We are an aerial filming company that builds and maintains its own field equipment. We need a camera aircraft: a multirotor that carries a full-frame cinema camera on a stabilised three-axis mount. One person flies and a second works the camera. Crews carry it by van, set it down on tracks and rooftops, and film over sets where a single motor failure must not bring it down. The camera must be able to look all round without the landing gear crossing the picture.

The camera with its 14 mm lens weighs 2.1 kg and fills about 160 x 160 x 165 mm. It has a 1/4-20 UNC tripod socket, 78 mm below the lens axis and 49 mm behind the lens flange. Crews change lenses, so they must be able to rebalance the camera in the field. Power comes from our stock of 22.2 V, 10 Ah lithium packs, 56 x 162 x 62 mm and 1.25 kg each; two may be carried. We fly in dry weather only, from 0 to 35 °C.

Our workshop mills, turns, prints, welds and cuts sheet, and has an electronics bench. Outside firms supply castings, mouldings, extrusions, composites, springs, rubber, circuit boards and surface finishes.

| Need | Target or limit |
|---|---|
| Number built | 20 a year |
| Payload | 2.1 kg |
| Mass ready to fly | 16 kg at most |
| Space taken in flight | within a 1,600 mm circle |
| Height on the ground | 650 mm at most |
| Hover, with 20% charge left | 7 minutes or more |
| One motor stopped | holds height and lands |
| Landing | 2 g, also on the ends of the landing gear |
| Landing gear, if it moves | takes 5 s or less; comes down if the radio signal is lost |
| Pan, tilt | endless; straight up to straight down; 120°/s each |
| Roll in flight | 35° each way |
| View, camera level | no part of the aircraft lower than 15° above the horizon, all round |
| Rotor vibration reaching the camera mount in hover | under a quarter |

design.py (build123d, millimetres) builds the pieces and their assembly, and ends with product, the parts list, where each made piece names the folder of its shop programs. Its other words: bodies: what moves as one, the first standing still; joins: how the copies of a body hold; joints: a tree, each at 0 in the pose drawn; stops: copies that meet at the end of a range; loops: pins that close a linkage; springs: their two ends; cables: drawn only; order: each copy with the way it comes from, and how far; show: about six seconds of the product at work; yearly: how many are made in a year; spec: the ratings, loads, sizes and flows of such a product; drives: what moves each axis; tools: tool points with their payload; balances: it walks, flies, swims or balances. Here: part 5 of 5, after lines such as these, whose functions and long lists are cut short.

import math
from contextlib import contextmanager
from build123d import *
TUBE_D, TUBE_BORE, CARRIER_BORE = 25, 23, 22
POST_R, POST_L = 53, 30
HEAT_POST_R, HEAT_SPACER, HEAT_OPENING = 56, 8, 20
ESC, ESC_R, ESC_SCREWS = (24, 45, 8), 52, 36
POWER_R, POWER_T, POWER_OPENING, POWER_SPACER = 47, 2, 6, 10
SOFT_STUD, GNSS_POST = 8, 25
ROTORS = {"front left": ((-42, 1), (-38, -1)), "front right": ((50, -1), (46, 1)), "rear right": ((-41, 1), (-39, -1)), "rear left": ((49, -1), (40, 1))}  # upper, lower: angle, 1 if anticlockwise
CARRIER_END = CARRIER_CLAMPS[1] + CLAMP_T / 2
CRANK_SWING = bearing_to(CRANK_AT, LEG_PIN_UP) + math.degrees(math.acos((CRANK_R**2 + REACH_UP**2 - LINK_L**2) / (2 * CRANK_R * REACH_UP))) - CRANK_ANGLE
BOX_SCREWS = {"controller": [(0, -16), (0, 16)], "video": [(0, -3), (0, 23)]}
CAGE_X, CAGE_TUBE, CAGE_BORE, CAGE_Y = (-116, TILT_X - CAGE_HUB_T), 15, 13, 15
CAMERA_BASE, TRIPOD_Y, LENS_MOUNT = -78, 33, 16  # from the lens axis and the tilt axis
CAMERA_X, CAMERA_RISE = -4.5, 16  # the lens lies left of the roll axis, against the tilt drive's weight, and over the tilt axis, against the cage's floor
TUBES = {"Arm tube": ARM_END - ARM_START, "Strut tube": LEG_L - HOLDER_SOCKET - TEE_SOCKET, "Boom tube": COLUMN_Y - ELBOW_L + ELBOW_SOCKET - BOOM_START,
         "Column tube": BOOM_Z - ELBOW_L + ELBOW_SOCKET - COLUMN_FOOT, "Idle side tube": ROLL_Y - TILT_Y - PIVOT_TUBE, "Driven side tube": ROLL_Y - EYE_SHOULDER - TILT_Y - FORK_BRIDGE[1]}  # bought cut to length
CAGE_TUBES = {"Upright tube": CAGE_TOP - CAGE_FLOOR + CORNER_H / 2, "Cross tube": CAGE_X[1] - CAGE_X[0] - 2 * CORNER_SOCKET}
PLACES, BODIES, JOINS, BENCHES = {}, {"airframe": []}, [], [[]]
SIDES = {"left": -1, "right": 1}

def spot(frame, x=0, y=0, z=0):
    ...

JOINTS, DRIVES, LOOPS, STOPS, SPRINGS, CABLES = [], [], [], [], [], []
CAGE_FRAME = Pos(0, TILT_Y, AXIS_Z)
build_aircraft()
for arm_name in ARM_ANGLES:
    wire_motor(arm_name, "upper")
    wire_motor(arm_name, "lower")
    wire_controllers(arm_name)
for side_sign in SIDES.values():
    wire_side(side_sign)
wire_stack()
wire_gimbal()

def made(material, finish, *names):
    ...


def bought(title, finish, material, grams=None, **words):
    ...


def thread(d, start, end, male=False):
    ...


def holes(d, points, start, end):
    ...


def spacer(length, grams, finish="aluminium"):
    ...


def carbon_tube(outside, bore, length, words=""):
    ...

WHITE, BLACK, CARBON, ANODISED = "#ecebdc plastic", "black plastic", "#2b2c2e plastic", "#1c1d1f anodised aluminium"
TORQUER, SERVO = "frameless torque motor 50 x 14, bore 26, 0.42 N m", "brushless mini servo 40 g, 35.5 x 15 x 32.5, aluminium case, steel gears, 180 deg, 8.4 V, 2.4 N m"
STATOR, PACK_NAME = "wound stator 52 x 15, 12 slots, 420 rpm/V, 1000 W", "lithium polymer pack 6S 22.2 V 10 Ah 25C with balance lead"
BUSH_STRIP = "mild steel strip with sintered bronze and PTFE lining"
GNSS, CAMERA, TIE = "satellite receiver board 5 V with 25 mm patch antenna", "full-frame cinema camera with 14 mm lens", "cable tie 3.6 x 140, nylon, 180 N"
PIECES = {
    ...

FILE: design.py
    **made("stainless steel 303", "stainless steel", "Hinge pin", "Crank pin", "Spring post"),
    **made("FR4", BLACK, "Power board", "Encoder board", "Arming board"),
    **{name: carbon_tube(TUBE_D, TUBE_BORE, length, ", drilled" if name in ("Arm tube", "Strut tube", "Boom tube", "Column tube") else "") for name, length in TUBES.items()},
    **{name: carbon_tube(CAGE_TUBE, CAGE_BORE, length) for name, length in CAGE_TUBES.items()},
    "Carrier tube": carbon_tube(TUBE_D, CARRIER_BORE, 2 * CARRIER_END, ", drilled"),
    "Anticlockwise propeller": bought("carbon propeller 18 x 6.1 inch, anticlockwise", "#3a3c3e plastic", "carbon fibre", 32),
    "Clockwise propeller": bought("carbon propeller 18 x 6.1 inch, clockwise", "#3a3c3e plastic", "carbon fibre", 32),
    "Stator core": bought(STATOR, "dark grey paint", "electrical steel", 95),
    "Stator windings": bought(STATOR, "copper", "copper", 60),
    "Rotor magnets": bought("set of 14 neodymium arc magnets N45SH, 55.8 x 52.8 x 15", "nickel", "neodymium", 21.5),
    "Torquer stack": bought(TORQUER, "dark grey paint", "electrical steel", 69.3),
    "Torquer windings": bought(TORQUER, "copper", "copper", 43),
    "Torquer rotor": bought(TORQUER, "nickel", "steel", 48.8),
    "Encoder magnet": bought("neodymium disc magnet 6 x 2.5, N35H, diametrically magnetised", "nickel", "neodymium", 0.53),
    "Servo case": bought(SERVO, ANODISED, "aluminium", 38.8),
    "Servo output": bought(SERVO, "steel", "steel", 1.2),
    "Helper spring": bought("extension spring 0.7 x 6.6, coil 24 long closed, 0.3 N/mm, with crimped wire tail", "stainless steel", "stainless steel", 2.5),  # coil 67 long and 15 N with the leg down, 31 and 4 N with it up
    "Pack wrap": bought(PACK_NAME, "#cfd1d0 plastic", "PVC", 30),
    "Pack cells": bought(PACK_NAME, "#232826 plastic", "lithium polymer", 1220),
    "Pack strap": bought("hook and loop strap 20 x 300", "white fabric", "fabric", 5, flexible=True),
    "Power plug": bought("keyed two-pole 8 mm bullet plug and socket, anti-spark, 250 A", "#1437d2 plastic", "PA6", 32),
    "Retract plug": bought("keyed two-pole 5 mm bullet plug and socket", "#1437d2 plastic", "PA6", 14),
    "Controller socket": bought("XT60PW-F board socket, gold-plated brass contacts, 60 A", BLACK, "brass", 3.5),
    "Controller plug": bought("XT60 cable plug with cover, 60 A", BLACK, "PA6", 4),
    "Ring terminal": bought("bare ring terminal 10 mm2, M6", "tin-plated copper", "copper", 3.6),
    "Disc spring": bought("disc spring DIN 2093 A 12.5 x 6.2 x 0.7", "blackened steel", "spring steel", 0.5),
    "Lead tie": bought(TIE, BLACK, "PA6", 0.4, flexible=True),
    "Deck tie": bought(TIE, BLACK, "PA6", 0.3, flexible=True),
    "Tube tie": bought(TIE, BLACK, "PA6", 0.55, flexible=True),
    "Driven tube tie": bought(TIE, BLACK, "PA6", 0.55, flexible=True),
    "Truss tie": bought(TIE, BLACK, "PA6", 0.3, flexible=True),
    "Tube plug": bought("ribbed end plug for 15 x 1 tube", BLACK, "HDPE", 0.7),
    "Speed controller": bought("brushless speed controller 6S 60 A with current limit, input capacitor and bullet sockets for the motor", BLACK, "plastic", 32, threads=holes(2.5, [(0, -ESC_SCREWS / 2), (0, ESC_SCREWS / 2)], 0, 5)),
    "Flight controller": bought("flight controller 5 V, 8 motor and 4 servo outputs, two inertial units, barometer", BLACK, "FR4", 30),
    "Satellite receiver": bought(GNSS, BLACK, "FR4", 16),
    "Patch antenna": bought(GNSS, "#d9915f plastic", "ceramic", 9),
    "Patch electrode": bought(GNSS, "#f0ece6 paint", "silver", 0.5),
    "Compass": bought("three-axis compass module 5 V", BLACK, "FR4", 2),
    "Pilot receiver": bought("2.4 GHz radio receiver 5 V with failsafe", BLACK, "plastic", 12),
    "Retract driver": bought("retract servo driver with regulator, 25 V in, 8.4 V 5 A out, legs down on lost signal", BLACK, "plastic", 9),
    "Lead clip": bought("nylon cable clip 3 mm, band 6 wide, M3", BLACK, "PA6", 0.15),
    "Gimbal controller": bought("three-axis brushless gimbal controller 14.8 V, 3 x 12 A, with encoder inputs and switch", BLACK, "plastic", 60, threads=holes(2.5, BOX_SCREWS["controller"], 0, 5)),
    "Lead plug": bought("four-way crimp plug, 1.25 mm pitch, 1 A", "#eeeeea plastic", "PA6", 0.2),
    "Video transmitter": bought("5.8 GHz video transmitter 14.8 V 3 W with stub antenna", BLACK, "aluminium", 40, threads=holes(2.5, BOX_SCREWS["video"], 0, 5)),
    "Supply filter": bought("LC supply filter 14.8 V 1 A, potted", "#3c3c3e plastic", "plastic", 12),
    "Tuning radio": bought("2.4 GHz serial radio module 5 V with wire antenna, sleeved", "#6e5636 plastic", "FR4", 4),
    "Gimbal battery": bought("lithium polymer pack 4S 14.8 V 1.3 Ah with protection and thermistor", BLACK, "lithium polymer", 145),
    "Gimbal strap": bought("hook and loop strap 10 x 200", "black fabric", "fabric", 2, flexible=True),
    "Camera receiver": bought("2.4 GHz radio receiver 5 V, second operator", BLACK, "plastic", 14),
    "Camera gyro": bought("gimbal inertial sensor 5 V, cased", BLACK, "plastic", 4),
    "Camera body": bought(CAMERA, "#19191b plastic", "magnesium", 1548, threads=holes(6.35, [(0, TRIPOD_Y)], CAMERA_BASE, CAMERA_BASE + 7)),
    "Camera display": bought(CAMERA, "#b9bdb8 plastic", "glass", 2),
    "Lens barrel": bought(CAMERA, "#19191b plastic", "aluminium", 470),
    "Lens glass": bought(CAMERA, "#6b5a45 plastic", "glass", 80),
    "Tripod screw": bought("tripod screw 1/4-20 UNC x 3/8", "stainless steel", "stainless steel", 4, threads=[thread(6.35, (0, 0, 0), (0, 0, -9.5), True)]),
    "Mount rubber": bought("half of a two-part bush mount 12 x 11, spigot 9, silicone 30 Shore A, 8 N/mm", "black rubber", "silicone", 1.1, flexible=True),
    "Mount sleeve": bought("aluminium spacer tube 6 x 4.2 x 24", "aluminium", "aluminium", 0.93),
    "Mount washer": {"bought": "ISO7093 M4"},
    "Roll buffer": bought("screw-on rubber buffer 12 x 7 with steel washer inside, for M2.5", "black rubber", "rubber EPDM", 1),
    "Tilt buffer": bought("screw-on rubber buffer 12 x 11 with steel sleeve 6.5 long inside, for M2.5", "black rubber", "rubber EPDM", 1.8),
    "Soft stud": bought("anti-vibration standoff 8 x 8, two M3 studs", "black rubber", "steel", 1.2,
                        threads=[thread(3, (0, 0, 0), (0, 0, -5), True), thread(3, (0, 0, SOFT_STUD), (0, 0, SOFT_STUD + 6), True)]),
    "Grommet": bought("push-in rubber grommet with tapered lip, 12 mm hole, bore 8, 3 mm panel", "black rubber", "rubber EPDM", 1, flexible=True),
    "Cable bush": bought("push-in cable bush, 5 mm hole, bore 4.2, nylon", BLACK, "PA6", 0.05),

    "Long cable bush": bought("push-in cable bush, 5 mm hole, bore 4.2, 10 long, nylon", BLACK, "PA6", 0.08),
    "Pivot cable bush": bought("push-in cable bush, 8 mm hole, bore 7, 40 long, nylon", BLACK, "PA6", 0.55),
    "Hinge bush": bought("flanged composite bush 8 x 10 x 7.5, flange 15", "tin-plated steel", BUSH_STRIP, 2.33),
    "Crank bush": bought("wrapped composite bush 10 x 12 x 6", "tin-plated steel", BUSH_STRIP, 1.6),
    "Cheek bush": bought("flanged composite bush 6 x 8 x 4, flange 12", "tin-plated steel", BUSH_STRIP, 1.17),
    "Wave washer": bought("wave spring washer for bearing 608, 21.6 x 17.8 x 0.3, 30 N", "blackened steel", "spring steel", 0.3, flexible=True),  # free height 2, drawn as fitted at 1.2
    "Shim": bought("shim ring 6 x 12 x 0.5, steel, DIN 988", "steel", "steel", 0.33),
    "Threaded spacer 8": spacer(HEAT_SPACER, 0.49),
    "Plain spacer 10": bought("aluminium round spacer M3 x 10, plain, outside 6", "aluminium", "aluminium", 0.55),
    "Threaded spacer 10": spacer(POWER_SPACER, 0.61),
    "Threaded spacer 25": spacer(GNSS_POST, 1.51, ANODISED),
    "Threaded spacer 30": spacer(POST_L, 1.82),
    "Stack post": spacer(POST_L, 1.82, ANODISED),
    "Heat post": bought("aluminium round male-female standoff M3 x 30 + 6, outside 6", "aluminium", "aluminium", 2.25, threads=[thread(3, (0, 0, 0), (0, 0, -6), True), thread(3, (0, 0, POST_L), (0, 0, POST_L - 8))]),
    "E-clip 5": {"bought": "DIN6799 5"},
    "E-clip 6": {"bought": "DIN6799 6", "finish": "blackened steel"},
    "Washer M3": {"bought": "ISO7089 M3"},
    "Stop dowel": {"bought": "ISO2338 4x16"},
    "Tilt dowel": {"bought": "ISO2338 4x20"},
    "Cross pin": {"bought": "ISO2338 4x35"},
    "Strut dowel": {"bought": "ISO2338 6x30"},
    "Countersunk screw M3x10": {"bought": "ISO10642 M3x10", "finish": "stainless steel"},
    "Press nut": bought("broaching nut KF2-M3 for laminate, knurled shank, 4.2 mm hole", "tin-plated steel", "steel", 0.29, threads=holes(3, [(0, 0)], 1.5, -1.5)),
    "Lock nut M3": {"bought": "ISO10511 M3"},
    "Lock nut M4": {"bought": "ISO10511 M4"},
    "Lock nut M6": {"bought": "ISO10511 M6"},
    # Every screw without a lock nut is set with medium thread lock; only these two names say so
    "Motor screw, thread lock": {"bought": "ISO7380 M4x10", "finish": "stainless steel"},
    "Propeller screw, thread lock": {"bought": "ISO7380 M3x12", "finish": "stainless steel"},
    **{name: {"bought": f"{standard} {name.split()[-1]}", "finish": "blackened steel"} for name in PLACES
       for kind, standard in (("screw", "ISO4762"), ("button screw", "ISO7380"), ("countersunk screw", "ISO10642"), ("lock nut", "ISO10511")) if name.startswith(f"Black {kind}")},
    **{name: {"bought": f"BEARING {name.split()[1]}"} for name in PLACES if name.startswith("Bearing") and name.endswith("ring")},
    **{name: {"bought": f"ISO4762 {name.split()[2]}", "finish": "stainless steel"} for name in PLACES if name.startswith("Cap screw")},
    **{name: {"bought": f"ISO7380 {name.split()[2]}", "finish": "stainless steel"} for name in PLACES if name.startswith("Button screw")},
}
SPIN = {f"{arm} {level} rotor": hand for arm, pair in ROTORS.items() for level, (angle, hand) in zip(("upper", "lower"), pair)}


def flying(turns, crank, **gimbal):
    return {"move": {**{rotor: 360 * turns * hand for rotor, hand in SPIN.items()}, **{f"{side} crank": crank for side in SIDES}, **gimbal}, "seconds": 1.5, "steady": True}


LEGS_UP = round(CRANK_SWING, 1)

product = {
    "name": "Coaxial eight-rotor camera aircraft",
    "yearly": 20,
    "pieces": PIECES,
    "bodies": BODIES,
    "joins": JOINS,
    "joints": sorted(JOINTS, key=lambda joint: joint["on"] != "airframe"),
    "loops": LOOPS,
    "stops": STOPS,
    "springs": SPRINGS,
    "drives": DRIVES,
    "tools": [{"on": "Camera plate-1", "at": spot(CAGE_FRAME, CAMERA_X, 0, 0), "payload_kg": 2.1}],
    "balances": True,
    # Supply: the two 22.2 V packs meet on the power board, 120 A in hover and 424 A at the motors' peak; a guarded switch on the pilot's transmitter stops the motors, and pulling the packs' plugs is the only hard stop.
    # Each pack's 212 A pass a 250 A plug, 8 AWG leads that are tied down, and two bolted terminals 21 mm apart.
    # As usual on such aircraft the packs have no fuse or cut-off, which would drop it; the flight controller reads their voltage, warns at 21 V and lands at 19.8 V.
    # 22.2 V, limited to 53 A each, on a 60 A plug: eight speed controllers, each with three phase wires to its motor and a signal lead from the flight controller.
    # 22.2 V, 2 A behind a 3 A fuse and a plug each: two retract drivers, with a signal lead through the carrier tube; each gives 8.4 V, 5 A and a pulse to its servo.
    # 5 V, 1.5 A, from the power board's regulator behind a 2 A fuse: flight controller, and through it satellite receiver, compass, pilot receiver and arming button.
    # 14.8 V, 20 A, from the gimbal's own pack: gimbal controller, which supplies the video transmitter through its filter, drives the pan, roll and tilt motors (4 A each, 12 A at their peak)
    # and feeds 5 V to their encoder boards, the camera gyro, the camera receiver and the tuning radio. All of these turn with the pan link.
    # The gyro's lead and the camera's composite video lead go through the pivot by their four-way 1 mm plugs, the motors' leads through their bushes by staggered 2 mm bullets
    "cables": CABLES,
    "order": BENCHES[0],
    "show": [flying(3, 0), flying(6, LEGS_UP, pan=0, tilt=20), flying(9, LEGS_UP, pan=120, roll=20, tilt=90), flying(12, LEGS_UP, pan=30, roll=0, tilt=0), flying(15, LEGS_UP, pan=-60, roll=-20, tilt=-90),
             flying(18, 0, pan=0, roll=0, tilt=0)],
    "spec": {"grams": 14000, "volts": 22.2},
}
